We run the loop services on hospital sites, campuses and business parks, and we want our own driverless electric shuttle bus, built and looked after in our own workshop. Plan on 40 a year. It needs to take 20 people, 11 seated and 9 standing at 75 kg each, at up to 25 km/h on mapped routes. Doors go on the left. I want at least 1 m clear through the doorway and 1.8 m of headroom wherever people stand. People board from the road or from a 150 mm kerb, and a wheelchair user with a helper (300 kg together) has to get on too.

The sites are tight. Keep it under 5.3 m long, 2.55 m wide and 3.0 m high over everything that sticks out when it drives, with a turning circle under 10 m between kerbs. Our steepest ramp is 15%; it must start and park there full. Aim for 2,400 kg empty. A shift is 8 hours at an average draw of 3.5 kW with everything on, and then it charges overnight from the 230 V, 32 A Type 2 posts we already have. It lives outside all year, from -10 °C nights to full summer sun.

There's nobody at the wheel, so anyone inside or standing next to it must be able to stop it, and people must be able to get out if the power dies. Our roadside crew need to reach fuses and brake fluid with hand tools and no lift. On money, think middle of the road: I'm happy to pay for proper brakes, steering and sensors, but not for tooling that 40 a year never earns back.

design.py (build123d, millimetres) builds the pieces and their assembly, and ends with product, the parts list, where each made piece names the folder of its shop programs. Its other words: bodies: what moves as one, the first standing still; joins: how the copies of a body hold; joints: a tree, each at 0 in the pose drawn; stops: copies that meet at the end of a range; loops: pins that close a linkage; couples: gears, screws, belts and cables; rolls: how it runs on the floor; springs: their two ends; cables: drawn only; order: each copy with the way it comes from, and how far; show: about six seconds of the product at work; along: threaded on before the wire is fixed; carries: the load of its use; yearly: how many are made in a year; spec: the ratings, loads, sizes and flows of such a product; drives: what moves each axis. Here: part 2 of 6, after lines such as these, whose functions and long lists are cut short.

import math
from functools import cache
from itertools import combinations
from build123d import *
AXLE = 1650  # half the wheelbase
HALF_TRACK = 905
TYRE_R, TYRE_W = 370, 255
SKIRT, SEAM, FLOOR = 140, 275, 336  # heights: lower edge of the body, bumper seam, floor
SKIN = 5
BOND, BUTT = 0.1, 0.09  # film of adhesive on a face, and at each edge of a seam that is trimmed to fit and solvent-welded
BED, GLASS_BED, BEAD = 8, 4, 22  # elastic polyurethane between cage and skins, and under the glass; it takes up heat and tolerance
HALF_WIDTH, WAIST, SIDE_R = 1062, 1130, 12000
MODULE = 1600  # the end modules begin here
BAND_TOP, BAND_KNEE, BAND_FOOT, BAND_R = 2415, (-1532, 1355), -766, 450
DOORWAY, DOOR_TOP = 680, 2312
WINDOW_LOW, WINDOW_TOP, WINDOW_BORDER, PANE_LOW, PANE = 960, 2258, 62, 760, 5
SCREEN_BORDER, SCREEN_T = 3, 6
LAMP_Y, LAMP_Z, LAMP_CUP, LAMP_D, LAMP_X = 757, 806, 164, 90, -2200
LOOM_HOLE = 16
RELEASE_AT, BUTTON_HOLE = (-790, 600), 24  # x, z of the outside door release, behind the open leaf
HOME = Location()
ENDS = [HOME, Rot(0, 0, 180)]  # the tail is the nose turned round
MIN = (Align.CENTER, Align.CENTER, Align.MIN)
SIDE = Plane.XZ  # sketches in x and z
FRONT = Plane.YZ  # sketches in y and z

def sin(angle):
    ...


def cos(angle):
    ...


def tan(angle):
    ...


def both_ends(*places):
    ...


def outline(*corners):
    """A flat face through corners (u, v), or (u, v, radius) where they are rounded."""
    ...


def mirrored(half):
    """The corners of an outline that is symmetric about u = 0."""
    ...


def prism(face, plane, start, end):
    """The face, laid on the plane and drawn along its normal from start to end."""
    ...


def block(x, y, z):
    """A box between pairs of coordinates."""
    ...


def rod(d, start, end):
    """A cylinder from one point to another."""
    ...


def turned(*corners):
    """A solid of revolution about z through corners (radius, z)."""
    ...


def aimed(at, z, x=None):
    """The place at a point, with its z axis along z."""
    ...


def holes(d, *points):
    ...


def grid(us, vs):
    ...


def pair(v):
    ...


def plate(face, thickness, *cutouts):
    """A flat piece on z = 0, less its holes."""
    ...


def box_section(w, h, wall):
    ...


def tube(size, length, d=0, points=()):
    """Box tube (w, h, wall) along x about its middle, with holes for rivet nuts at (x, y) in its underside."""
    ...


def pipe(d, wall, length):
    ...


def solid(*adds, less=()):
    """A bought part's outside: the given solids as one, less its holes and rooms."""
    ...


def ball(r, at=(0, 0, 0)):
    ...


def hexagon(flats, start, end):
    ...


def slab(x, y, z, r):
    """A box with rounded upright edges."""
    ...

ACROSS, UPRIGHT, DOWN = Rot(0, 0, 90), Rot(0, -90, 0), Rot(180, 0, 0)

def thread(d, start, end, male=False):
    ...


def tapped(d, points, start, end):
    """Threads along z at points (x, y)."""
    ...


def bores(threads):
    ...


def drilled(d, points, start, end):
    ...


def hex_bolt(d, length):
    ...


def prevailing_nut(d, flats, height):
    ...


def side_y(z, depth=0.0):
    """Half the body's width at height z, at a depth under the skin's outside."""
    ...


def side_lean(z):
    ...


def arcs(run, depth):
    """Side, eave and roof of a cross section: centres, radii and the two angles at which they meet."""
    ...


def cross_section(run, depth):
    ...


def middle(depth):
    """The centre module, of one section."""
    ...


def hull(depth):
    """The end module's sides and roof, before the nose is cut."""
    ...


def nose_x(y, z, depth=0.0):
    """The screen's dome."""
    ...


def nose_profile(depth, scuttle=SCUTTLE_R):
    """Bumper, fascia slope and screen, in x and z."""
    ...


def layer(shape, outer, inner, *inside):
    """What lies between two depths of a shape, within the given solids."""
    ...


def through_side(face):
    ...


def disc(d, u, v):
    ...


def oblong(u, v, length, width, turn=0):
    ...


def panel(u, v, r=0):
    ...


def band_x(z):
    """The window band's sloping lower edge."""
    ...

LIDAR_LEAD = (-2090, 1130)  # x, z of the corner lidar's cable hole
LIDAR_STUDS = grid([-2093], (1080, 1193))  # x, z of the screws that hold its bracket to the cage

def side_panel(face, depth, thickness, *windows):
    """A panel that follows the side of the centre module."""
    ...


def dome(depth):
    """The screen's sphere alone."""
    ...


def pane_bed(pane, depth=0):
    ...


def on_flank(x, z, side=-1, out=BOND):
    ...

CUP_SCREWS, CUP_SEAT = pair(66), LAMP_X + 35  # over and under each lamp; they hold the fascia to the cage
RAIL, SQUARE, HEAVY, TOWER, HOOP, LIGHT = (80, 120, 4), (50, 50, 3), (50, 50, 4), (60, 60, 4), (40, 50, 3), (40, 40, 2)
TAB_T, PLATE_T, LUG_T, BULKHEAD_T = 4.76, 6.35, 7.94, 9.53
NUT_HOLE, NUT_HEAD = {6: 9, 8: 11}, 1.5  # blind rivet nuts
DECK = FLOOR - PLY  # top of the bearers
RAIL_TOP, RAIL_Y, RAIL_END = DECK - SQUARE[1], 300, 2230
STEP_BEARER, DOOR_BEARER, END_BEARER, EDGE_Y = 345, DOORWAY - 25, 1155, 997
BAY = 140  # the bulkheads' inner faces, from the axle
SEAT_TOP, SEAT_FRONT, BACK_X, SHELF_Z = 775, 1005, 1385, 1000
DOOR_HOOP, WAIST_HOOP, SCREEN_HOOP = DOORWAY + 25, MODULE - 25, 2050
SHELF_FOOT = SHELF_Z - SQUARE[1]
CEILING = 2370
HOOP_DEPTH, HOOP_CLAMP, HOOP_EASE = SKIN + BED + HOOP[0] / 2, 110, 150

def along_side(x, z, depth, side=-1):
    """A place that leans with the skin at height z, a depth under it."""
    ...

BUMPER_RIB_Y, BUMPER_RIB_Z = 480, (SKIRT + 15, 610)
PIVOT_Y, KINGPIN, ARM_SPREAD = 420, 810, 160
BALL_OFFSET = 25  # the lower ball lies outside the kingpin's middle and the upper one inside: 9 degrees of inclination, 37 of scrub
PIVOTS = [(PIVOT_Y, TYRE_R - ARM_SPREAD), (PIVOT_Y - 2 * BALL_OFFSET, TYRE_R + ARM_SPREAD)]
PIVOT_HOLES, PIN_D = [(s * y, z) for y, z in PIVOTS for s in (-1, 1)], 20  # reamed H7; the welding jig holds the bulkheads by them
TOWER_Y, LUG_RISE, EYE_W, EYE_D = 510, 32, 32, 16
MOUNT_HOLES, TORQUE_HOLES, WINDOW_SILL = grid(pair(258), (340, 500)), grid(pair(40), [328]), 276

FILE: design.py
GUSSET_RISE, GUSSET_REACH = 32, 30  # its underside above the lower pivot, and its edge beyond it


@cache
def make_pivot_gusset():  # over each lower pivot it ties both bulkheads to the rail's side, and takes the braking thrust in its plane
    return plate(panel(pair(BAY), (RAIL_Y + RAIL[0] / 2 - PIVOT_Y, GUSSET_REACH)), PLATE_T)


@cache
def make_tower_beam():
    return tube(TOWER, 2 * BAY)


@cache
def make_seat_post():
    return tube(SQUARE, SEAT_TOP - SQUARE[1] - RAIL_TOP)


LINK_END = AXLE - BAY - BULKHEAD_T


@cache
def make_seat_link():
    return tube(SQUARE, LINK_END - SEAT_FRONT - 25)


@cache
def make_seat_rail():
    return tube(SQUARE, 1800)


WING_END = 1045


@cache
def make_seat_wing():
    return tube(SQUARE, WING_END - RAIL_Y - 25)


@cache
def make_seat_tie():
    return tube(SQUARE, 2 * RAIL_Y - SQUARE[0])


@cache
def make_shelf_beam():
    return tube(SQUARE, 2 * 1045)


@cache
def make_screen_beam():
    return tube(SQUARE, 2 * 1028)


@cache
def make_shelf_rail():
    return tube(SQUARE, SCREEN_HOOP - WAIST_HOOP - 50)


def hoop_path(run, foot):
    """Half a hoop's centre line: its start, its heading there, and its bends as (angle, radius); a straight for the bender's clamp lies under the eave."""
    (side, r_side), (_, r_eave), (roof, r_roof), *_ = arcs(run, SKIN + BED)
    side, r_side, r_eave, r_roof = side + Vector(HOOP_EASE, 0), r_side - HOOP_EASE - HOOP[0] / 2, r_eave - HOOP[0] / 2, r_roof - HOOP[0] / 2
    a, b, between = math.hypot(r_side - r_eave, HOOP_CLAMP), r_roof - r_eave, roof - side
    toward = math.degrees(math.atan2(between.Y, between.X) + math.acos((a * a + between.length ** 2 - b * b) / (2 * a * between.length)))
    eave = side + Vector(cos(toward), sin(toward)) * a
    start, low, high = (math.degrees(v) for v in (math.asin((foot - WAIST) / r_side), math.radians(toward) - math.asin(HOOP_CLAMP / a), math.atan2(eave.Y - roof.Y, eave.X)))
    return (0, side.X + r_side * cos(start), foot), (0, -sin(start), cos(start)), [(low - start, r_side), (HOOP_CLAMP, 0), (high - low, r_eave), (90 - high, r_roof)]


def bent(section, start, heading, bends):
    """A section swept through bends that turn to the left in the y-z plane; a bend of radius 0 is a straight."""
    with BuildLine() as line:
        at, way = Vector(start[1:]), Vector(heading[1:])
        for angle, radius in bends:
            step = JernArc(at, way, radius, angle) if radius else Line(at, at + way * angle)
            at, way = step @ 1, step % 1
    with BuildPart() as part:
        with BuildSketch(Plane(start, x_dir=Vector(1, 0, 0).cross(Vector(heading)), z_dir=heading)):
            add(section)
        sweep(path=FRONT * line.wire())
    return part.part


HOOPS = {"door": (0, RAIL_TOP + 2), "waist": (0, SHELF_FOOT), "screen": (SCREEN_HOOP + 25 - MODULE, SHELF_FOOT)}


def halves(x):
    """Each hoop is two halves, butt-welded at the crown."""
    return both_ends(*[Pos(-x, 0, 0) * turn for turn in ENDS])


@cache
def make_door_hoop():
    return bent(box_section(*HOOP), *hoop_path(*HOOPS["door"]))


@cache
def make_waist_hoop():
    return bent(box_section(*HOOP), *hoop_path(*HOOPS["waist"]))


@cache
def make_screen_hoop():
    return bent(box_section(*HOOP), *hoop_path(*HOOPS["screen"]))


LINTEL_Z, ROOF_RAILS, STRINGER_DEPTH = 2342, (-720, -240, 240, 720), HOOP_DEPTH
FAR_RAILS = (900, 1200)  # the upper one backs the side seats


@cache
def make_centre_stringer():
    return tube(LIGHT, 2 * DOORWAY)


QUARTER_X = (DOOR_HOOP + WAIST_HOOP) / 2


@cache
def make_quarter_stringer():
    return tube(LIGHT, WAIST_HOOP - DOOR_HOOP - 50)


@cache
def make_pillar_stringer():
    return tube(LIGHT, SCREEN_HOOP - WAIST_HOOP - 50)


# a brace lies behind the seam between pillar panel and window surround, from the edge rail to the waist hoop
BRACE_FOOT = Vector(band_x(DECK), -EDGE_Y - (SQUARE[0] - LIGHT[0]) / 2, DECK + 0.5)
BRACE_TOP = BAND_KNEE[1] + (WAIST_HOOP - HOOP[1] / 2 + BAND_KNEE[0]) * (BAND_KNEE[1] - SEAM) / (BAND_FOOT - BAND_KNEE[0])
BRACE = Vector(HOOP[1] / 2 - WAIST_HOOP, -side_y(BRACE_TOP, HOOP_DEPTH), BRACE_TOP) - BRACE_FOOT
BRACE_SLOPE, BRACE_LEAN = BRACE.get_angle(Vector(-1, 0, 0)), math.degrees(math.atan2(-BRACE.Y, BRACE.Z))
BRACES = [Pos(BRACE_FOOT.X, -s * BRACE_FOOT.Y, BRACE_FOOT.Z) * Rot(-s * BRACE_LEAN, 0, 0) * ENDS[1] * Rot(0, -BRACE_SLOPE, 0) for s in (-1, 1)]


@cache
def make_side_brace():
    h = LIGHT[1]
    foot, head = h * tan(90 - BRACE_SLOPE), h * tan(BRACE_SLOPE)
    with BuildPart() as part:
        add(tube(LIGHT, 3 * BRACE.length))
        add(prism(outline((foot, -h), (BRACE.length - head, -h), (BRACE.length + head, h), (-foot, h)), SIDE, -h, h), mode=Mode.INTERSECT)
    return part.part


# two rails follow the dome behind the mask, under and over the screen, and carry both
SCREEN_RAIL_R, SCREEN_RAIL_ANGLE, SCREEN_RAIL_Z, SCREEN_STAY_YS = 10950, 9.2, (970, 2290), pair(820)
SCREEN_RAIL_PATH = ((0, 0, 0), (0, 0, 1), [(SCREEN_RAIL_ANGLE, SCREEN_RAIL_R)])
SCREEN_RAIL_CENTRES = [(nose_x(0, z + s * LIGHT[1] / 2, SKIN + BED) + LIGHT[0] / 2 + SCREEN_RAIL_R, 0, z) for z, s in zip(SCREEN_RAIL_Z, (-1, 1))]


@cache
def make_screen_rail():
    return bent(box_section(*LIGHT), *SCREEN_RAIL_PATH)


@cache
def make_screen_stay():
    return plate(panel((-SCREEN_HOOP - 68, 62 - SCREEN_HOOP), pair(35), 5), TAB_T)


LAMP_BRACKET_R, LAMP_BRACKET_LOW = 5, 88
LAMP_FOLD = dict(t=TAB_T, legs=(SHELF_FOOT - LAMP_Z + LAMP_BRACKET_LOW - TAB_T - LAMP_BRACKET_R, 165), bends=((90, LAMP_BRACKET_R),), base=0, width=126, corners=(20, 5),
                 drill=[(0, LAMP_BRACKET_LOW, 0, LAMP_D + 8), *[(0, LAMP_BRACKET_LOW + z, 0, 6) for z in CUP_SCREWS]])


@cache
def make_lamp_bracket():  # ties the lower screen rail to the screen beam, and carries a lamp cup
    return folded(**LAMP_FOLD)


@cache
def make_lidar_plate():
    return plate(panel((-SCREEN_HOOP - 62, -SCREEN_HOOP - HOOP[1] / 2), (1062, 1211)), PLATE_T, *holes(6, *LIDAR_STUDS), disc(LOOM_HOLE, *LIDAR_LEAD))


HEADER_SCREWS = (640, 845)
HEADER_NUTS = [(s * y, 0) for s in (-1, 1) for y in HEADER_SCREWS]


@cache
def make_door_beam():
    return tube(HEAVY, 2 * 958, NUT_HOLE[8], HEADER_NUTS)


@cache
def make_ceiling_beam():
    return tube(LIGHT, 2 * 958)


POLE_X, POLE, POLE_SCREWS = 865, (35, 3), pair(32)
POLE_PLATE = (DOORWAY, END_BEARER - HEAVY[0] / 2)
SPINE = (DOORWAY, WAIST_HOOP - 65)
SPINE_NUTS = [(sum(SPINE) / 2 - POLE_X + u, 0) for u in POLE_SCREWS]


@cache
def make_ceiling_spine():
    return tube(SQUARE, SPINE[1] - SPINE[0], NUT_HOLE[6], SPINE_NUTS)


@cache
def make_pole_plate():  # between two bearers, under the floor
    return plate(panel((-POLE_PLATE[1], -POLE_PLATE[0]), pair(50)), BULKHEAD_T, *holes(6, *[(u - POLE_X, 0) for u in POLE_SCREWS]))


HATCH = (190, 170)  # half sizes of the floor's opening over the junction box
HATCH_SCREWS, HATCH_SEAT = grid(pair(HATCH[0] - 17), pair(HATCH[1] - 17)), 10  # in the corners, where the frame is widest; the heads lie under the floor's top


@cache
def make_hatch_frame():
    return plate(panel(pair(STEP_BEARER - HEAVY[0] / 2), pair(HATCH[1] + 35)), TAB_T, panel(pair(HATCH[0] - 18), pair(HATCH[1] - 18), 15), *holes(6, *HATCH_SCREWS))


BATTENS = (-420, 120, 660)  # the ceiling liners are bonded to them


@cache
def make_ceiling_batten():
    return tube(LIGHT, 2 * DOOR_BEARER - HEAVY[0])


@cache
def make_end_batten():
    return tube(LIGHT, SPINE[1] - SPINE[0])


SIGN_Z, SIGN_SCREWS, DISPLAY_SCREWS = 2260, pair(250), (380, 620)
SIGN_NUTS = [(y, 0) for y in SIGN_SCREWS + DISPLAY_SCREWS]


@cache
def make_sign_rail():
    return tube(SQUARE, 2 * 975, NUT_HOLE[6], SIGN_NUTS)


LINER_R, LINER_T, LINER_Y, LINER_CENTRE = 452, 3, (650, 1005), TYRE_R + 30  # clear of the tyre at full lock and full bump


@cache
def make_wheel_house_wall():
    with BuildPart() as part:
        with BuildSketch():
            add(panel((WAIST_HOOP - 100 - AXLE, SCREEN_HOOP - 30 - AXLE), (LINER_CENTRE + 310, SHELF_FOOT), 5))
            add(disc(2 * (LINER_R + LINER_T + BOND), 0, LINER_CENTRE), mode=Mode.SUBTRACT)
        extrude(amount=TAB_T)
    return part.part


BENCH_Y, BENCH_RAILS = (590, 1030), (625, 900)


@cache
def make_bench_bracket():
    return plate(outline((BENCH_Y[0], SEAT_TOP), (BENCH_Y[0], SEAT_TOP - 60, 15), (985, 430, 20), (BENCH_Y[1], 430), (BENCH_Y[1], SEAT_TOP)), PLATE_T, outline((740, 700, 12), (965, 700, 12), (965, 535, 12)))


@cache
def make_bench_rail():
    return tube(SQUARE, 2 * (DOORWAY - PLATE_T))


GRIP, GRIP_Y, GRIP_Z, GRIP_OUT, GRIP_R, BUTTON_Y = (32, 2.5), 830, (930, 1640), 135, 70, 950
GRIP_FACE = DOOR_HOOP + 25
CABIN_STOPS = [aimed((s * GRIP_FACE, BUTTON_Y, GRIP_Z[1]), (-s, 0, 0)) for s in (-1, 1)]
RELEASE = aimed((-GRIP_FACE, -BUTTON_Y, GRIP_Z[1]), (1, 0, 0))


@cache
def make_handrail_bracket():
    return plate(panel((GRIP_Y - 30, 1028), pair(45), 12), PLATE_T, disc(22.4, BUTTON_Y, 0))


GRIP_PATH = ((0, 0, 0), (0, 1, 0), [(GRIP_OUT - GRIP_R, 0), (90, GRIP_R), (GRIP_Z[1] - GRIP_Z[0] - 2 * GRIP_R, 0), (90, GRIP_R), (GRIP_OUT - GRIP_R, 0)])


@cache
def make_handrail():
    with BuildSketch() as ring:
        Circle(GRIP[0] / 2)
        Circle(GRIP[0] / 2 - GRIP[1], mode=Mode.SUBTRACT)
    return bent(ring.face(), *GRIP_PATH)


# ---------------------------------------------------------------- beds of adhesive between cage and skins
BED_W, BED_DEPTH = 36, SKIN + BED / 2


def bed(*inside):
    return solid(layer(middle, SKIN + BOND, SKIN + BED - BOND, *inside))


def straight_bed(length):
    return solid(block(pair(length / 2), pair(BED / 2 - BOND), pair(BED_W / 2)))


@cache
def make_door_hoop_bed():
    return bed(block(pair(BED_W / 2), pair(1200), (DECK, 2700)))


@cache
def make_waist_hoop_bed():
    return bed(block(pair(BED_W / 2), pair(1200), (SHELF_FOOT + 5, 2700)))


@cache
def make_screen_hoop_bed():
    x = (2 - SCREEN_HOOP - HOOP[1] / 2, 2 - SCREEN_HOOP)
    with BuildPart() as part:
        add(block(x, pair(1200), (SHELF_FOOT + 5, 2700)))
        add(hull(SKIN + BOND), mode=Mode.INTERSECT)
        add(prism(cross_section(HOOPS["screen"][0], SKIN + BED - BOND), FRONT, x[0] - 1, x[1] + 1), mode=Mode.SUBTRACT)
    return part.part


@cache
def make_centre_stringer_bed():
    return straight_bed(2 * DOORWAY - 10)


@cache
def make_quarter_stringer_bed():
    return straight_bed(WAIST_HOOP - DOOR_HOOP - 60)


@cache
def make_edge_rail_bed():
    with BuildPart() as part:
        add(block(pair(195), (-1100, -EDGE_Y - SQUARE[0] / 2 - BOND), (SEAM + 3, DECK - 6)))
        add(middle(SKIN + BOND), mode=Mode.INTERSECT)
    return part.part


@cache
def make_left_brace_bed():
    with BuildPart() as part:
        add(BRACES[0] * block((30, BRACE.length - 50), (LIGHT[0] / 2 + BOND, 60), pair(BED_W / 2)))
        add(middle(SKIN + BOND), mode=Mode.INTERSECT)
    return part.part


@cache
def make_right_brace_bed():
    with BuildPart() as part:
        add(make_left_brace_bed())
        mirror(about=Plane.XZ, mode=Mode.REPLACE)
    return part.part


def screen_rail_bed(centre):
    at = Vector(centre)
    with BuildPart() as part:
        add(block((-2300, -2050), pair(860), (at.Z - BED_W / 2, at.Z + BED_W / 2)))
        add(dome(SKIN + BOND), mode=Mode.INTERSECT)
        add(rod(2 * (SCREEN_RAIL_R + BOND) + LIGHT[0], at - Vector(0, 0, BED_W), at + Vector(0, 0, BED_W)), mode=Mode.SUBTRACT)
    return part.part


@cache
def make_lower_screen_bed():
    return screen_rail_bed(SCREEN_RAIL_CENTRES[0])


@cache
def make_upper_screen_bed():
    return screen_rail_bed(SCREEN_RAIL_CENTRES[1])


@cache
def make_sill_rib_bed():
    return bed(block(pair(6), (700, 1200), (SKIRT + 10, RAIL_TOP - 2)))


@cache
def make_bumper_rib_bed():
    with BuildPart() as part:
        with BuildSketch(Plane.XY.offset(TAB_T / 2)):
            add(nose_profile(SKIN + BOND))
            add(nose_profile(SKIN + BED - BOND), mode=Mode.SUBTRACT)
            add(panel((-2400, -2200), BUMPER_RIB_Z), mode=Mode.INTERSECT)
        extrude(amount=6, both=True)
    return part.part


# ---------------------------------------------------------------- running gear: both axles are built from the same pieces
CORNERS = [(-1, -1), (-1, 1), (1, -1), (1, 1)]  # end and side: front left, front right, rear left, rear right
DRIVEN = CORNERS[2:]
ARM_L, WISHBONE_T, ARM_TUBE, BUSH_D, BUSH_L, BUSH_FLANGE = KINGPIN + BALL_OFFSET - PIVOT_Y, 19.05, (38, 8), 23, 20, 1.5
SHIM_T, END_PLAY = 2, 0.2  # the shims are chosen from 1 to 3 for this play
ARM_TUBE_L = 2 * (BAY - BUSH_FLANGE - SHIM_T) - END_PLAY
PIN_L, PIN_FIT, PIN_THREAD_L, CAP_T = 2 * (BAY + BULKHEAD_T), 0.05, 31, 3  # the pin goes through both bulkheads and ends flush, so that its bolts cannot draw them together
JOINT_D, LUG_FACE, LUG_BACK, NUT_ROOM = 56, 128, 102, 20
STUD_D, TIE_STUD_D, STUD_TAPER, STUD_DRAW = 25, 18, 1 / 8, 0.04  # at the mouths of the 1:8 ball joint tapers; their nuts draw them so much too tight
DAMPER_Y = 690
STEER_ARM, TIE_RISE, TIE_FACE, RACK_U, RACK_END, RACK_TRAVEL = (170, -40), 42, 12, 200, 390, 76  # 31 degrees of lock inside and 25 outside: a circle of 9 m
RACK_Z = TYRE_R + TIE_RISE
KNUCKLE_IN, KNUCKLE_OUT, HUB_BORE, KNUCKLE_DRAFT = 50, 75, 92, 2
HUB_BOLTS, CALIPER_BOLTS = grid(pair(42), pair(42)), grid([-115], pair(58))
FIXTURE_HOLES, FIXTURE_D, HUB_PAD, CALIPER_PAD = grid((-70, 0, 70), pair(70)), 6.8, 57, -88  # the casting is screwed down by these while its pads are faced
WHEEL_FACE, WHEEL_BOLTS = 155, [(65 * cos(a), 65 * sin(a)) for a in range(0, 360, 60)]  # 6 x M14 on a 130 circle
INNER_JOINT, OUTPUT_Y = 270, 205


def spot(corner, inward, y, z):
    """A point at a corner: inward from the axle toward the cabin, y outward."""
    return Vector(corner[0] * (AXLE - inward), corner[1] * y, z)


def arm_at(corner, pivot):
    return Pos(spot(corner, 0, *pivot)) * Rot(0, 0, 90 - 90 * corner[1])


def ball_at(corner, pivot):
    return spot(corner, 0, pivot[0] + ARM_L, pivot[1])


def knuckle_at(corner):
    """z runs out along the wheel's axis from the kingpin, x toward the steering arm."""
    return aimed(spot(corner, 0, KINGPIN, TYRE_R), (0, corner[1], 0), (-corner[0], 0, 0))


def tie_ends(corner):
    return spot(corner, RACK_U, RACK_END, RACK_Z), spot(corner, STEER_ARM[0], KINGPIN + STEER_ARM[1], RACK_Z)


def damper_ends(corner):
    return spot(corner, 0, DAMPER_Y, PIVOTS[1][1] + WISHBONE_T / 2 + LUG_RISE), spot(corner, 0, TOWER_Y, SHELF_FOOT - TOWER[1] - LUG_RISE)


def damper_at(corner):
    low, high = damper_ends(corner)
    return aimed(low, high - low, (1, 0, 0))


ARMS = [arm_at(c, pivot) for c in CORNERS for pivot in PIVOTS]
KNUCKLES = [knuckle_at(c) for c in CORNERS]
WHEELS = [at * Rot(0, 0, 4 * c[0] * c[1]) for at, c in zip(KNUCKLES, CORNERS)]
ALONG = Rot(0, 90, 0)


@cache
def make_wishbone():
    root = ARM_TUBE[0] / 2
    with BuildPart() as part:
        with BuildSketch():
            add(outline((-112, root), (112, root), (112, root + 35, 30), (43, ARM_L + 43, 38), (-43, ARM_L + 43, 38), (-112, root + 35, 30)))
            add(outline((-62, 60, 15), (62, 60, 15), (0, 255, 15)), mode=Mode.SUBTRACT)
            add(disc(JOINT_D, 0, ARM_L), mode=Mode.SUBTRACT)
        extrude(amount=WISHBONE_T)
    return part.part


@cache
def make_wishbone_tube():
    with BuildPart() as part:
        add(pipe(*ARM_TUBE, ARM_TUBE_L))
        add([rod(BUSH_D, (0, 0, 0), (0, 0, BUSH_L + 8)), rod(BUSH_D, (0, 0, ARM_TUBE_L), (0, 0, ARM_TUBE_L - BUSH_L - 8))], mode=Mode.SUBTRACT)
    return part.part


@cache
def make_wishbone_bush():  # pressed in with 0.07
    inner, outer = PIN_D / 2 + 0.01, BUSH_D / 2 + 0.035
    return turned((inner, -BUSH_L), (BUSH_D / 2 - 0.5, -BUSH_L), (outer, 1 - BUSH_L), (outer, 0), (15, 0), (15, BUSH_FLANGE), (inner, BUSH_FLANGE))


@cache
def make_pivot_pin():
    with BuildPart() as part:
        Cylinder((PIN_D - PIN_FIT) / 2, PIN_L, align=MIN)
        chamfer(part.edges().filter_by(GeomType.CIRCLE), 1)
        for z, s in ((0, 1), (PIN_L, -1)):
            add([rod(12, (0, 0, z), (0, 0, z + s * PIN_THREAD_L)), rod(10.2, (0, 0, z), (0, 0, z + s * (PIN_THREAD_L + 5)))], mode=Mode.SUBTRACT)
    return part.part


@cache
def make_pivot_shim():
    return plate(disc(28, 0, 0), SHIM_T, disc(PIN_D + 0.1, 0, 0))


@cache
def make_pivot_washer():
    return plate(disc(37, 0, 0), CAP_T, disc(13, 0, 0))


@cache
def make_pivot_bolt():
    return hex_bolt(12, 30)


def taper_seat(d, length):
    """The cone of a ball stud, from its mouth at z = 0 along z."""
    return turned((0, 0), (d / 2, 0), ((d - STUD_TAPER * length) / 2, length), (0, length))


BALL_UNIT = "suspension ball joint, ball 40, press-in 56, 42CrMo4 stud with 25 mm 1:8 taper and M20 x 1.5"
BALL_JOINTS = [Pos(ball_at(c, pivot)) * turn for c in CORNERS for pivot, turn in zip(PIVOTS, (HOME, DOWN))]
STUD_SEAT, NUT_SEAT = ARM_SPREAD - LUG_FACE, ARM_SPREAD - LUG_BACK  # 16 kN of laden braking bends the stud with 335 MPa
STUD_THREAD = [thread(20, (0, 0, NUT_SEAT - 2), (0, 0, NUT_SEAT + 23), True)]


@cache
def make_ball_joint_housing():  # pressed in with 0.08; the wheel's load seats it on its collar
    t, r = WISHBONE_T / 2, JOINT_D / 2
    return solid(turned((0, -27), (22, -27), (r - 1, -t - 2), (r + 0.04, -t), (r + 0.04, t), (r + 4, t), (r + 4, t + 3), (0, t + 3)), less=[ball(20.05)])


@cache
def make_ball_joint_stud():
    neck = turned((0, 0), (11, 0), (11, 20), (STUD_D / 2, STUD_SEAT - 3), (STUD_D / 2, STUD_SEAT), (0, STUD_SEAT))
    return solid(ball(20), neck, Pos(0, 0, STUD_SEAT) * taper_seat(STUD_D + STUD_DRAW, NUT_SEAT - STUD_SEAT - 2), *bores(STUD_THREAD))


@cache
def make_ball_joint_nut():
    return prevailing_nut(20, 30, 20)


STUD_SEATS = [(1, -BALL_OFFSET), (-1, BALL_OFFSET)]  # the upper and the lower lug: side along y, and z of the stud


def knuckle_casting(stock=0):
    """The left knuckle as cast, y up: drawn toward -z from the face that carries hub and caliper, whose pads have stock for machining."""
    x, z = STEER_ARM
    web = outline(*[(v, u, r) for u, v, r in mirrored([(26, x + 33, 10), (38, 115, 40), (134, 52, 14), (134, -52, 14), (82, -92, 30), (82, -137, 18), (38, -137, 14), (38, -84, 14)])])
    lugs = [(panel(pair(44), sorted((s * (LUG_BACK - 5), s * (LUG_FACE + 4))), 9), panel(pair(28), sorted((s * (LUG_BACK - 2), s * (LUG_FACE + 2))), 9), seat - 30) for s, seat in STUD_SEATS]
    with BuildPart() as part:
        with BuildSketch(Plane.XY.offset(KNUCKLE_OUT)):
            add(web)
        extrude(amount=KNUCKLE_IN - KNUCKLE_OUT - 2, taper=KNUCKLE_DRAFT)
        for root, tip, end in [*lugs, (panel((x - 60, x + 29), pair(18), 9), panel((x - 25, x + 25), pair(13), 9), z - 26)]:
            with BuildSketch(Plane.XY.offset(KNUCKLE_IN + 2)):
                add(root)
            with BuildSketch(Plane.XY.offset(end)):
                add(tip)
            loft()
        if stock:
            add(prism(web & (panel((-150, HUB_PAD), pair(HUB_PAD), 12) + panel((-150, CALIPER_PAD), pair(100))), Plane.XY, KNUCKLE_OUT, KNUCKLE_OUT + stock))
    return part.part


@cache
def make_left_knuckle():  # front left and rear right
    x, z = STEER_ARM
    with BuildPart() as part:
        add(knuckle_casting())
        add([rod(HUB_BORE, (0, 0, 40), (0, 0, 80)), *drilled(13.5, HUB_BOLTS + CALIPER_BOLTS, 40, 80), *drilled(26, HUB_BOLTS + CALIPER_BOLTS, 40, KNUCKLE_IN), *drilled(FIXTURE_D, FIXTURE_HOLES, 40, 80)], mode=Mode.SUBTRACT)
        for s, seat in STUD_SEATS:
            add([rod(34, (0, s * LUG_FACE, seat), (0, s * 140, seat)), block(pair(50), (s * 90, s * LUG_BACK), (-70, seat + NUT_ROOM)), rod(28, (x, s * TIE_FACE, z), (x, s * 30, z))], mode=Mode.SUBTRACT)
            add(aimed((0, s * LUG_FACE, seat), (0, -s, 0)) * taper_seat(STUD_D, LUG_FACE - LUG_BACK), mode=Mode.SUBTRACT)
        add(aimed((x, TIE_FACE, z), (0, -1, 0)) * taper_seat(TIE_STUD_D, 2 * TIE_FACE), mode=Mode.SUBTRACT)
    return part.part


@cache
def make_right_knuckle():
    with BuildPart() as part:
        add(make_left_knuckle())
        mirror(about=Plane.XZ, mode=Mode.REPLACE)
    return part.part


HUB_UNIT = "wheel hub unit, double-row sealed bearing with speed sensor, 6 x M14 on 130"
HUB_THREADS, FLANGE_THREADS = tapped(12, HUB_BOLTS, KNUCKLE_OUT, 91), tapped(14, WHEEL_BOLTS, 149, 133)


@cache
def make_hub_bearing():
    return solid(rod(HUB_BORE - 0.08, (0, 0, 56), (0, 0, 130)), slab(pair(55), pair(55), (KNUCKLE_OUT, 91), 13), less=[rod(56.1, (0, 0, 56), (0, 0, 130)), *bores(HUB_THREADS)])


@cache
def make_hub_flange():
    return solid(turned((0, 52), (34, 52), (34, 55.9), (28, 55.9), (28, 130.1), (36, 130.1), (36, 133), (78, 133), (78, 149), (41.95, 149), (41.95, 168), (28, 168), (28, 150), (0, 150)), less=[hexagon(27.1, 52, 150), *bores(FLANGE_THREADS)])


@cache
def make_brake_disc():
    return solid(turned((42.05, 149), (81, 149), (81, 94), (150, 94), (150, 118), (87, 118), (87, WHEEL_FACE), (42.05, WHEEL_FACE)), less=drilled(15, WHEEL_BOLTS, 149, WHEEL_FACE))


CALIPER_THREADS = tapped(12, CALIPER_BOLTS, KNUCKLE_OUT, 91)


@cache
def make_brake_caliper():
    return solid(slab((-182, -100), pair(72), (KNUCKLE_OUT, 142), 24), rod(62, (-128, 0, 28), (-128, 0, KNUCKLE_OUT)), rod(40, (-160, 0, 28), (-160, 0, KNUCKLE_OUT)), less=[rod(304, (0, 0, 93.5), (0, 0, 118.5)), *bores(CALIPER_THREADS)])


@cache
def make_knuckle_bolt():
    return hex_bolt(12, 40)


WHEEL_UNIT = "alloy van wheel 7J x 18, ET60, 6 x 130, with tyre 255/55 R18 C 120/118, 1400 kg"
RIM_MID, BOLT_SEAT = HALF_TRACK - KINGPIN, 172


@cache
def make_wheel():
    m = RIM_MID
    with BuildPart() as part:
        add(turned((42.05, WHEEL_FACE), (92, WHEEL_FACE), (112, m + 72, 20), (200, m + 74), (214, m + 55), (214, m - 80), (226, m - 101), (248, m - 101), (248, m - 90), (228.6, m - 89), (222, m - 60), (222, m + 60), (228.6, m + 89),
                   (248, m + 90), (248, m + 103, 3), (238, m + 103), (230, m + 95), (150, m + 106, 200), (75, m + 92), (42.05, m + 94)))
        for angle in range(30, 390, 60):  # windows between the spokes, with sloping sides
            for z, grow in ((m + 40, 0), (m + 112, 9)):
                with BuildSketch(Plane.XY.offset(z)):
                    add(outline((82 - 2 * grow, 0, 12 + grow / 3), (207 + grow, -50 - 1.5 * grow, 8 + grow), (213 + grow, 0, 100), (207 + grow, 50 + 1.5 * grow, 8 + grow)), rotation=angle)
            loft(mode=Mode.SUBTRACT)
        for angle in range(0, 360, 60):  # the flute down each spoke
            add(Rot(0, 0, angle) * rod(36, (70, 0, m + 106), (200, 0, m + 120)), mode=Mode.SUBTRACT)
        add([*drilled(15, WHEEL_BOLTS, WHEEL_FACE, BOLT_SEAT), *drilled(33, WHEEL_BOLTS, BOLT_SEAT, m + 120)], mode=Mode.SUBTRACT)
    return part.part


@cache
def make_tyre():
    w = TYRE_W / 2
    grooves = [p for z in (66, 22) for p in ((TYRE_R, z + 5), (TYRE_R - 8, z + 4), (TYRE_R - 8, z - 4), (TYRE_R, z - 5))]
    half = [(236, 78), (228.7, 78), (228.7, 88.9), (248.2, 89.9), (248.2, 102), (300, w + 3, 110), (TYRE_R, w - 16, 28), *grooves]
    inner = [(TYRE_R - 20, 98, 25), (300, w - 10, 60)]
    flip = lambda points: [(p[0], -p[1], *p[2:]) for p in reversed(points)]
    return turned(*[(p[0], RIM_MID + p[1], *p[2:]) for p in [*half, *flip(half), *flip(inner), *inner]])


@cache
def make_centre_cap():
    z = RIM_MID + 94
    return turned((0, z + 3), (38, z + 1), (38, z - 12), (42, z - 12), (42, z + 4, 2), (0, z + 9))


WHEEL_BOLT_THREAD = [thread(14, (0, 0, 0), (0, 0, -38), True)]


@cache
def make_wheel_bolt():
    return solid(hexagon(17, 4, 17), rod(26, (0, 0, 0), (0, 0, 4)), *bores(WHEEL_BOLT_THREAD))


@cache
def make_damper_lug():
    return plate(outline((-26, 0), (26, 0), (20, LUG_RISE + 20, 17), (-20, LUG_RISE + 20, 17)), LUG_T, disc(EYE_D + 0.5, 0, LUG_RISE))


# the air supply holds the ride height: 5.5 bar empty and 10 bar laden; it kneels by 60 for the ramp
DAMPER_UNIT = "self-levelling air spring strut, 100 stroke, 143 cm2, 17 kN at 12 bar, 150 to 240 N/mm, with height sensor, bump and rebound stops, eyes for M16"
DAMPER_L = (damper_ends(CORNERS[0])[1] - damper_ends(CORNERS[0])[0]).length
DAMPER_STROKE, SPRING_SEATS, SPRING = 50, (78, DAMPER_L - 52), (38, 75)
DAMPER_BOLTS = [aimed(eye + Vector(c[0] * (EYE_W / 2 + LUG_T), 0, 0), (c[0], 0, 0)) for c in CORNERS for eye in damper_ends(c)]


def damper_eye(z):  # the bolt draws the lugs onto the steel sleeve of its rubber bush
    return solid(rod(40, (0.25 - EYE_W / 2, 0, z), (EYE_W / 2 - 0.25, 0, z)))


@cache
def make_damper_body():
    s = SPRING_SEATS[0]
    return solid(damper_eye(0), turned((0, 12), (13, 12), (13, 34), (27, 44), (27, s - 8), (57, s - 6), (57, s), (38, s), (38, s + 8), (27, s + 8), (27, 205), (0, 205)),
                 less=[rod(EYE_D + 0.1, (-20, 0, 0), (20, 0, 0)), rod(44.2, (0, 0, 135 - DAMPER_STROKE), (0, 0, 150 + DAMPER_STROKE)), rod(18.1, (0, 0, 150), (0, 0, 205))])


@cache
def make_damper_rod():
    s = SPRING_SEATS[1]
    return solid(damper_eye(DAMPER_L), turned((0, 135), (22, 135), (22, 150), (9, 150), (9, s - 8), (38, s - 8), (38, s), (57, s), (57, s + 6), (13, s + 12), (13, DAMPER_L - 12), (0, DAMPER_L - 12)), less=[rod(EYE_D + 0.1, (-20, 0, DAMPER_L), (20, 0, DAMPER_L))])


@cache
def make_road_spring():
    (inner, outer), length = SPRING, SPRING_SEATS[1] - SPRING_SEATS[0]
    return turned((inner, 0), (57, 0), (outer, 30, 30), (outer, length - 18, 15), (57, length), (inner, length))


DAMPER_BOLT_L, DAMPER_NUT_H = 80, 16.4
DAMPER_BOLT_THREAD = [thread(EYE_D, (0, 0, 38 - DAMPER_BOLT_L), (0, 0, -DAMPER_BOLT_L), True)]


@cache
def make_damper_bolt():  # its plain shank lies in the strut's eye
    return hex_bolt(EYE_D, DAMPER_BOLT_L)


@cache
def make_damper_lock_nut():
    return prevailing_nut(EYE_D, 24, DAMPER_NUT_H)


RACK_UNIT = "electric steering rack, 12 V 700 W brushless motor, 20:1 worm gearbox, two absolute encoders, 10 kN"
RACKS = both_ends(Pos(RACK_U - AXLE, 0, RACK_Z))
RACK_HALF, FOOT_T = RACK_END - 35, 14
RACK_FOOT = BAY + BULKHEAD_T - RACK_U
RACK_THREADS = [thread(16, (0, s * RACK_HALF, 0), (0, s * (RACK_HALF - 26), 0)) for s in (-1, 1)]


@cache
def make_steering_housing():  # its two bellows are left out
    end = RACK_HALF - RACK_TRAVEL
    feet = [shape for s in (-1, 1) for shape in (block((RACK_FOOT, RACK_FOOT + FOOT_T), (s * 236, s * 280), (320 - RACK_Z, 520 - RACK_Z)), block((RACK_FOOT, 0), (s * 236, s * 266), pair(24)))]
    return solid(rod(58, (0, -end, 0), (0, end, 0)), *feet, rod(104, (22, -70, -38), (22, -70, 95)), rod(92, (50, -60, 62), (50, 170, 62)),
                 less=[rod(30.1, (0, -end, 0), (0, end, 0)), *[rod(13.5, (RACK_FOOT, y, z - RACK_Z), (RACK_FOOT + FOOT_T, y, z - RACK_Z)) for y, z in MOUNT_HOLES]])


@cache
def make_steering_rack():
    return solid(rod(30, (0, -RACK_HALF, 0), (0, RACK_HALF, 0)), less=bores(RACK_THREADS))


TIE_UNIT = "tie rod with axial joint M16, adjuster for the toe, and ball end with 18 mm 1:8 taper and M14 x 1.5"
TIE_L = (tie_ends(CORNERS[0])[1] - tie_ends(CORNERS[0])[0]).length
SOCKET_THREAD, TIE_THREAD = [thread(16, (0, 0, -35), (0, 0, -55), True)], [thread(14, (0, 0, 2 - TIE_FACE - TIE_RISE), (0, 0, -17 - TIE_FACE - TIE_RISE), True)]


@cache
def make_tie_rod_socket():
    return solid(rod(40, (0, 0, -22), (0, 0, 8)), hexagon(34, -35, -22), *bores(SOCKET_THREAD), less=[ball(14.05), turned((0, 0), (10, 0), (13, 8), (0, 8))])


@cache
def make_tie_rod():
    return solid(ball(14), rod(13, (0, 0, 0), (40, 0, 0)), rod(18, (40, 0, 0), (TIE_L - 17, 0, 0)), rod(24, (TIE_L - 110, 0, 0), (TIE_L - 50, 0, 0)), rod(44, (TIE_L, 0, -8), (TIE_L, 0, 20)),
                 less=[ball(15.55, (TIE_L, 0, 0)), Pos(TIE_L, 0, 0) * turned((0, 0), (11, 0), (13.5, -8), (0, -8))])


@cache
def make_tie_rod_stud():
    seat = TIE_FACE - TIE_RISE
    return solid(ball(15.5), rod(TIE_STUD_D, (0, 0, 0), (0, 0, seat)), Pos(0, 0, seat) * DOWN * taper_seat(TIE_STUD_D + STUD_DRAW, 2 * TIE_FACE - 2), *bores(TIE_THREAD))


@cache
def make_tie_rod_nut():
    return prevailing_nut(14, 21, 14)


DRIVE_UNIT = "traction gear motor 77 V 30 kW, output 980 N m rated, 2540 N m peak, ratio 12:1, with differential, resolver and a spring brake that holds 2600 N m at the output"
DRIVE = Pos(AXLE, 0, TYRE_R)
DRIVE_FACE = BAY + BULKHEAD_T
TORQUE_THREADS = [thread(12, (-BAY, y, z - TYRE_R), (26 - BAY, y, z - TYRE_R)) for y, z in TORQUE_HOLES]


@cache
def make_drive_unit():  # for an overhaul it draws out backward, once the tail mask is cut from its beds
    cases = [rod(176, (0, -110, 0), (0, 110, 0)), rod(110, (0, -OUTPUT_Y + 5, 0), (0, OUTPUT_Y - 5, 0)), block((0, DRIVE_FACE), (-100, 20), (-70, 150)), rod(150, (70, -100, 90), (70, 20, 90)), block((-BAY, 0), pair(60), (-62, -22))]
    motor = [block((DRIVE_FACE, DRIVE_FACE + FOOT_T), pair(280), (-60, 160)), rod(250, (270, -170, 50), (270, 150, 50)), rod(180, (270, 150, 50), (270, 215, 50)), block((DRIVE_FACE, 270), (-170, 20), (-50, 150)), block((210, 330), (-60, 90), (160, 205))]
    ribs = [rod(262, (270, y, 50), (270, y + 8, 50)) for y in range(40, 150, 22)]
    return solid(*cases, *motor, *ribs, less=[*[rod(60.1, (0, s * 130, 0), (0, s * OUTPUT_Y, 0)) for s in (-1, 1)], *[rod(13.5, (DRIVE_FACE, y, z - TYRE_R), (DRIVE_FACE + FOOT_T, y, z - TYRE_R)) for y, z in MOUNT_HOLES], *bores(TORQUE_THREADS)])


OUTPUTS = [aimed(spot(c, 0, INNER_JOINT, TYRE_R), (0, c[1], 0), (-1, 0, 0)) for c in DRIVEN]


@cache
def make_drive_output():
    return solid(rod(60, (0, 0, 130.1 - INNER_JOINT), (0, 0, OUTPUT_Y - INNER_JOINT)), less=[hexagon(27, 145 - INNER_JOINT, OUTPUT_Y - INNER_JOINT)])  # the spline is drawn as a hexagon


SHAFT_UNIT = "half shaft with fixed and plunging constant-velocity joints and boots, 1500 N m"
SHAFT_L, PLUNGE = KINGPIN - INNER_JOINT, 16
STUB_THREAD = [thread(24, (0, 0, 150), (0, 0, 176), True)]


@cache
def make_inner_joint():
    back = OUTPUT_Y - INNER_JOINT
    return solid(turned((0, back), (24, back), (44, back + 18), (44, 34), (0, 34)), hexagon(27.03, back - 55, back), less=[rod(76.2, (0, 0, -14 - PLUNGE), (0, 0, 14 + PLUNGE)), rod(70, (0, 0, 0), (0, 0, 34)), rod(62, (0, 0, -44), (0, 0, 0))])


@cache
def make_plunge_ring():
    return solid(rod(76, (0, 0, -14), (0, 0, 14)), less=[ball(32.05)])


@cache
def make_joint_cage():
    with BuildPart() as part:
        Sphere(32)
        Sphere(26.05, mode=Mode.SUBTRACT)
        Cylinder(40, 20, mode=Mode.INTERSECT)
    return part.part


@cache
def make_half_shaft():
    return solid(ball(26), ball(26, (0, 0, SHAFT_L)), rod(24, (0, 0, 0), (0, 0, SHAFT_L)))


@cache
def make_joint_boot():
    return turned((12, 125), (16, 125), (16, 112), (26, 104), (21, 95), (33, 86), (27, 77), (40, 66), (34, 58), (31, 60), (22, 77), (12, 108))


@cache
def make_outer_joint():
    return solid(turned((0, -12), (42, -12), (42, 26), (30, 44), (30, 52), (0, 52)), hexagon(27, 52, 149.5), rod(24, (0, 0, 149), (0, 0, 176)), less=[ball(32.05)])


@cache
def make_hub_nut():
    return solid(hexagon(32, 0, 20), less=[rod(24, (0, 0, 0), (0, 0, 20))])


MOUNT_BOLTS = [*both_ends(*[aimed((BAY + BULKHEAD_T + FOOT_T - AXLE, y, z), (1, 0, 0)) for y, z in MOUNT_HOLES]), *[aimed((AXLE + DRIVE_FACE + FOOT_T, y, z), (1, 0, 0)) for y, z in MOUNT_HOLES]]


@cache
def make_mount_bolt():
    return hex_bolt(12, 40)


@cache
def make_lock_nut():
    return solid(hexagon(18, 0, 10.8), rod(16.9, (0, 0, 10.8), (0, 0, 14.4)), less=[rod(12, (0, 0, 0), (0, 0, 15))])


# ---------------------------------------------------------------- sliding plug doors, drawn open
PLUG, SLIDE, SLIDE_MORE = 90, 558, 46  # 1200 clear when wide open
LEAF_LOW, LEAF_MID, LEAF_TOP, SEAL_W, SQUEEZE = 352, 690, 2300, 21.5, 3.5
LEAF_W = DOORWAY + 2 * SQUEEZE  # shut, the edge seals press on each other and on the jambs
STILE, LEAF_FACE = (35, 40, 2.5), 2  # the frame's section; its face lies this far under the body's line when shut
STILE_X, LEAF_DEPTH, LEAF_BACK = LEAF_W / 2 - SEAL_W - STILE[1] / 2, LEAF_FACE + STILE[0] / 2, LEAF_FACE + STILE[0]
LEAVES = [Pos(s * (SLIDE + DOORWAY / 2), -PLUG, 0) for s in (-1, 1)]
GLAZED = STILE_X - 4
ON_FRAME = LEAF_FACE - BOND


def on_leaves(*places):
    return [leaf * at for leaf in LEAVES for at in places]


def stile_path(foot=LEAF_LOW, head=LEAF_TOP):
    low, high = side_lean(foot), side_lean(head)
    radius = SIDE_R - LEAF_DEPTH
    return (0, HALF_WIDTH - SIDE_R + radius * cos(low), WAIST + radius * sin(low)), (0, -sin(low), cos(low)), [(high - low, radius)]


@cache
def make_leaf_stile():
    return bent(box_section(*STILE), *stile_path())


@cache
def make_leaf_rail():
    return tube(STILE, 2 * STILE_X - STILE[1])


SEAL_SPAN, SEAL_LEAD = (LEAF_LOW - 13, LEAF_TOP - 2), 11
SEAL_MIDDLE = Pos(0, HALF_WIDTH - SIDE_R, WAIST) * Rot(sum(side_lean(z) for z in SEAL_SPAN) / 2, 0, 0)
END_FOR_END = SEAL_MIDDLE * Rot(0, 180, 0) * SEAL_MIDDLE.inverse()


@cache
def make_leaf_seal():  # the hollows of all door seals are left out
    with BuildPart() as part:
        add(layer(middle, LEAF_FACE, LEAF_BACK - 4, through_side(panel(pair(SEAL_W / 2), SEAL_SPAN))))
    return part.part


@cache
def make_jamb_seal():  # a wedge of 25 degrees: its back enters 7.5 clear of the jamb
    face, back = -STILE[0] / 2, STILE[0] / 2 - 4
    return bent(outline((face, 0), (back, 0), (back, SEAL_W - SEAL_LEAD), (back - SEAL_LEAD / tan(25), SEAL_W), (face, SEAL_W)), *stile_path(*SEAL_SPAN))


@cache
def make_sill_seal():  # squeezed 3 on the threshold, which it mounts on its slope
    return solid(prism(outline((-14, 0), (14, 0), (14, -8), (-6, -16), (-14, -16, 2)), FRONT, -STILE_X - 20, STILE_X + 20))


@cache
def make_head_seal():  # squeezed 4 by the leaves, which run in under its slope
    return solid(prism(outline((-20, 0), (6, 0), (6, -26, 2), (-2, -26), (-20, -18)), FRONT, 0.5 - DOORWAY, DOORWAY - 0.5))


def leaf_light():
    return panel(pair(245), (LEAF_MID + 70, 2110), 35)


LEAF_SURROUND, KICK_PANEL = (pair(GLAZED), (LEAF_MID + 3, LEAF_TOP - 32)), (pair(GLAZED - 4), (LEAF_LOW + 19, LEAF_MID - 2))

@cache
def make_leaf_surround():
    return side_panel(panel(*LEAF_SURROUND), ON_FRAME - SCREEN_BORDER, SCREEN_BORDER, leaf_light())


LEAF_PANE = ON_FRAME - SCREEN_BORDER - GLASS_BED


@cache
def make_leaf_glass():
    return side_panel(panel(*LEAF_SURROUND, 6), LEAF_PANE - PANE, PANE)


@cache
def make_leaf_glass_bed():
    return pane_bed(panel(*LEAF_SURROUND, 6), ON_FRAME - SCREEN_BORDER)


@cache
def make_leaf_kick_panel():
    return side_panel(panel(*KICK_PANEL), ON_FRAME - SKIN, SKIN)


def on_leaf(x, z, depth):
    return Pos(0, -PLUG, 0) * on_flank(x, z, -1, BOND - depth)


@cache
def make_leaf_pull():
    return solid(slab(pair(48), pair(26), (0, 9), 8), less=[slab(pair(38), (-16, 8), (2, 9), 5)])


@cache
def make_leaf_lock():  # the bolt behind it, which locks the parked vehicle, is left out
    return solid(turned((0, 0), (22, 0), (22, 4), (17, 8), (0, 8)), less=[slab(pair(5), pair(5), (2, 8), 1)])


@cache
def make_door_button():
    return turned((0, 0), (50, 0), (48, 8), (30, 10), (28, 7), (0, 8))


# the drive: a carriage goes out on two short ball rails and carries the long rail and the screw
HEADER_Z = CEILING - NUT_HEAD - PLATE_T
RAIL_H, CARRIAGE_T, HANGER_T = 30, 12.7, 12.7
CARRIAGE_Z = HEADER_Z - RAIL_H - CARRIAGE_T
HANGER_Z = CARRIAGE_Z - RAIL_H - HANGER_T
PLUG_X, PLUG_RAIL_Y, PLUG_BLOCK_Y, SLIDE_Y, SPINDLE_Y, HANGER_X = 450, -760, -765, -895, -825, SLIDE + 42
BLOCK_PITCH, RAIL_PITCH = 80, 60  # each hanger, and each end of the carriage, rides on a pair of blocks
SPINDLE_Z, SPINDLE_LEAD, NUT_L = CARRIAGE_Z - 16, 20, 50
BLOCK_HOLES, NUT_HOLES = grid(pair(18), pair(16)), grid([0], pair(14))
PLUG_RAIL_HOLES, SLIDE_RAIL_HOLES = (grid(range(-end, end + 1, RAIL_PITCH), [0]) for end in (120, 720))
SLIDE_RAIL_SCREWS = SLIDE_RAIL_HOLES[::2]
SPINDLE_END = HANGER_X + SLIDE_MORE + NUT_L / 2
SUPPORT_HOLES = grid(pair(SPINDLE_END + 15), pair(26))
RAM_Y, RAM_HOLES, RAM_SCREWS = -625, grid(pair(42), (-20, -130)), grid(pair(14), [-866])
COVER_T, COVER_R, COVER_W, COVER_Y, COVER_SCREWS = 2.28, 3, 878, -580, pair(160)
COVER_FOLD = dict(t=COVER_T, legs=(30, 111, 340, 14), bends=((-90, COVER_R), (90, COVER_R), (-90, COVER_R)), base=2, width=COVER_W, drill=[(0, 13, v, 6.6) for v in COVER_SCREWS])
COVERS = [Pos(x, COVER_Y, HEADER_Z - COVER_FOLD["legs"][1] - 2 * (COVER_R + COVER_T)) * Rot(0, 0, -90) for x in pair(COVER_W / 2 + 1)]
COVER_HOLES = grid([s * (COVER_W / 2 + 1) + v for s in (-1, 1) for v in COVER_SCREWS], [COVER_Y + 2 * COVER_R + COVER_T + 17])
PLUG_RAILS = [Pos(x, PLUG_RAIL_Y, HEADER_Z) * ACROSS * DOWN for x in pair(PLUG_X)]
PLUG_BLOCKS = [Pos(x, PLUG_BLOCK_Y - more, HEADER_Z) * ACROSS * DOWN for x in pair(PLUG_X) for more in (0, BLOCK_PITCH)]
SLIDE_RAIL = Pos(0, SLIDE_Y, CARRIAGE_Z) * DOWN
SLIDE_BLOCKS = [Pos(s * (HANGER_X + more), SLIDE_Y, CARRIAGE_Z) * DOWN for s in (-1, 1) for more in (0, BLOCK_PITCH)]


def plan(places, points):
    """Points of placed pieces, seen from above."""
    return [tuple((at * Pos(*p, 0)).position)[:2] for at in places for p in points]


@cache
def make_door_header():
    vents = [outline((s * (x - 55), -680 - 150 * k, 10), (s * (x + 55), -680 - 150 * k, 10), (s * x, -830 + 150 * k, 10)) for s in (-1, 1) for x, k in ((150, 0), (245, 1), (340, 0), (555, 1))]
    return plate(panel(pair(DOORWAY), (-900, -536), 10), PLATE_T, *vents, oblong(0, -600, 100, 30), *holes(6, *COVER_HOLES), *holes(9, *grid(pair(DOOR_BEARER), [-y for y in HEADER_SCREWS])), *holes(5, *plan(PLUG_RAILS, PLUG_RAIL_HOLES), *plan([Pos(0, RAM_Y)], RAM_HOLES)))


@cache
def make_door_cover():
    return folded(**COVER_FOLD)


@cache
def make_door_carriage():
    return plate(outline(*mirrored([(775, -925, 10), (775, -868, 10), (712, -868, 10), (712, -735, 10)])), CARRIAGE_T, *holes(5.5, *plan(PLUG_BLOCKS, BLOCK_HOLES)), *holes(5, *plan([SLIDE_RAIL], SLIDE_RAIL_SCREWS), *plan([Pos(0, SPINDLE_Y)], SUPPORT_HOLES)), *holes(5.5, *RAM_SCREWS), *holes(17, *grid(pair(DOOR_BEARER), [-HEADER_SCREWS[1]])),
                 *[oblong(x, -790, 260, 50) for x in pair(230)])


def rail_section(play):
    w, n, h = 10 + play, 7.3 + play, 17.5
    return outline(*mirrored([(w, -play), (w, 8), (n, 10), (n, 12), (w, 14), (w, h + play)]))


def ball_rail(length, points):
    return solid(prism(rail_section(0), FRONT, -length / 2, length / 2), less=[*drilled(6, points, 0, 18), *drilled(9.5, points, 9, 18)])


BLOCK_THREADS = tapped(5, BLOCK_HOLES, RAIL_H, RAIL_H - 6)
PLUG_GUIDE, SLIDE_GUIDE = "profile rail 20, 270 long, with two carriages, 17.8 kN", "profile rail 20, 1540 long, with four carriages, 17.8 kN"


def rail_block():
    return solid(block(pair(25.25), pair(22), (4.6, RAIL_H)), block(pair(38.75), pair(21.3), (4.6, 28.7)), less=[prism(rail_section(0.1), FRONT, -40, 40), *bores(BLOCK_THREADS)])


@cache
def make_plug_rail():
    return ball_rail(270, PLUG_RAIL_HOLES)


@cache
def make_plug_block():
    return rail_block()


@cache
def make_slide_rail():
    return ball_rail(1540, SLIDE_RAIL_HOLES)


@cache
def make_slide_block():
    return rail_block()


RAM_UNIT = "electric linear actuator 12 V 50 W, 600 N, 60 mm/s, stroke 90, self-locking to 2 kN, with cable-pulled quick release, encoder and end switches"
RAM = Pos(0, RAM_Y, HEADER_Z)
RAM_TIP = RAM_SCREWS[0][1] - RAM_Y
RAM_THREADS = tapped(5, grid(pair(14), [RAM_TIP]), -RAIL_H, 10 - RAIL_H)


@cache
def make_plug_actuator():
    return solid(block(pair(32), (-140, 0), (-27, 0)), block(pair(50), (-140, 0), (-5, 0)), less=[rod(18.2, (0, -128, -15), (0, -128 + 12 + PLUG, -15)), rod(12.1, (0, -140, -15), (0, -120, -15)), *drilled(5.5, RAM_HOLES, -5, 0)])


@cache
def make_plug_ram():
    return solid(rod(18, (0, -128, -15), (0, -116, -15)), rod(12, (0, -120, -15), (0, RAM_TIP, -15)), block(pair(21), (RAM_TIP - 8, RAM_TIP + 8), (-RAIL_H, -7)), less=bores(RAM_THREADS))


@cache
def make_door_release():  # frees the plug actuator, so that the leaves are pushed out and slid open by hand
    return turned((0, -47), (6, -47), (9, -15), (11, -15), (11, 0), (15, 0), (15, 6), (7, 8), (7, 26), (20, 30), (20, 40, 5), (0, 41))


OUTSIDE_RELEASE = on_flank(*RELEASE_AT, out=BOND / 2)


@cache
def make_outside_release():  # a flat ring pull, which the open leaf passes over
    return solid(turned((0, -47), (6, -47), (9, -15), (11, -15), (11, 0), (30, 0), (30, 12, 4), (0, 12)), less=[turned((10, 4), (22, 4), (22, 12), (10, 12))])


# a bolt at each jamb holds its leaf's lower corner while the parking brake is off; without current it draws back
LOCK_UNIT = "solenoid bolt 12 mm, stroke 16, M22 nose, 12 V 8 W continuous, spring return, with position switch, 3 kN in shear"
LOCK_Z, LOCK_DEPTH, LOCK_STROKE, LOCK_NOSE, KEEPER_T = 442, 69, 16, 19, 9.53
LOCKS = [along_side(s * DOORWAY, LOCK_Z, LOCK_DEPTH) * Rot(0, -s * 90, 0) for s in (-1, 1)]
LOCK_THREAD = [thread(22, (0, 0, 0), (0, 0, LOCK_NOSE), True)]


@cache
def make_door_lock():
    return solid(rod(28, (0, 0, -95), (0, 0, 0)), *bores(LOCK_THREAD), less=[rod(18.2, (0, 0, -60), (0, 0, LOCK_STROKE - 40)), rod(12.1, (0, 0, -40), (0, 0, LOCK_NOSE))])


@cache
def make_door_bolt():
    return turned((0, -60), (9, -60), (9, -40), (6, -40), (6, LOCK_NOSE - 4), (4, LOCK_NOSE), (0, LOCK_NOSE))


@cache
def make_lock_bracket():
    root = LEAF_BACK + 3 - LOCK_DEPTH
    return plate(outline((root, -40), (24, -24, 12), (24, 24, 12), (root, 40)), PLATE_T, disc(22.4, 0, 0))


@cache
def make_lock_keeper():
    root = LEAF_BACK + 0.05 - LOCK_DEPTH
    return plate(outline((root, -22), (12, -14, 10), (12, 14, 10), (root, 22)), KEEPER_T, disc(14, 0, 0))


SPINDLE_UNIT = "door lead screw 12 x 20 with opposed threads, two nuts, supports and 12 V 100 W planetary gear motor with encoder, 1.2 N m, 600 rpm"
SPINDLE = Pos(0, SPINDLE_Y, SPINDLE_Z)
NUT_THREADS = tapped(5, NUT_HOLES, -14, -2)


def spindle_support():
    x = (SPINDLE_END, SPINDLE_END + 30)
    return [block(x, pair(15), (-13, 16)), block(x, pair(34), (10, 16))], [rod(10.1, (x[0], 0, 0), (x[1], 0, 0)), *drilled(5.5, SUPPORT_HOLES[2:], 10, 16)]


@cache
def make_door_motor():
    adds, less = spindle_support()
    return solid(*adds, rod(28, (SPINDLE_END + 30, 0, 0), (720, 0, 0)), rod(52, (720, 0, 0), (860, 0, 0)), less=less)


@cache
def make_door_screw_bearing():
    adds, less = spindle_support()
    return solid(*adds, less=less)


@cache
def make_door_screw():
    collar = HANGER_X - SLIDE - NUT_L / 2
    return solid(rod(12, (0.1 - SPINDLE_END, 0, 0), (SPINDLE_END - 0.1, 0, 0)), rod(10, (-SPINDLE_END - 28, 0, 0), (SPINDLE_END + 28, 0, 0)), rod(20, (-collar, 0, 0), (collar, 0, 0)))


@cache
def make_door_nut():
    return solid(block(pair(NUT_L / 2), pair(20), (-14, 9)), less=[rod(12.1, (-30, 0, 0), (30, 0, 0)), *bores(NUT_THREADS)])


HANGER_BAR, HANGER_ROOT = (50, 30), SLIDE_Y - 26
HANGER_LEAN = side_lean(HANGER_Z - HANGER_BAR[1] / 2)
HANGER_REACH = PLUG + side_y(HANGER_Z - HANGER_BAR[1] / 2, LEAF_BACK + 0.2) + HANGER_ROOT


@cache
def make_leaf_hanger():
    tip, heel = -PLUG - side_y(HANGER_Z + HANGER_T, LEAF_BACK + 0.1), BLOCK_PITCH + 28
    shape = outline((-28, tip), (28, tip), (28, SLIDE_Y - 60, 20), (heel, SLIDE_Y - 24, 8), (heel, SLIDE_Y + 24, 8), (28, SLIDE_Y + 24, 8), (28, SPINDLE_Y + 24, 8), (-28, SPINDLE_Y + 24, 8))
    return plate(shape, HANGER_T, *holes(5.5, *plan([Pos(x, SLIDE_Y) for x in (0, BLOCK_PITCH)], BLOCK_HOLES), *plan([Pos(0, SPINDLE_Y)], NUT_HOLES)))
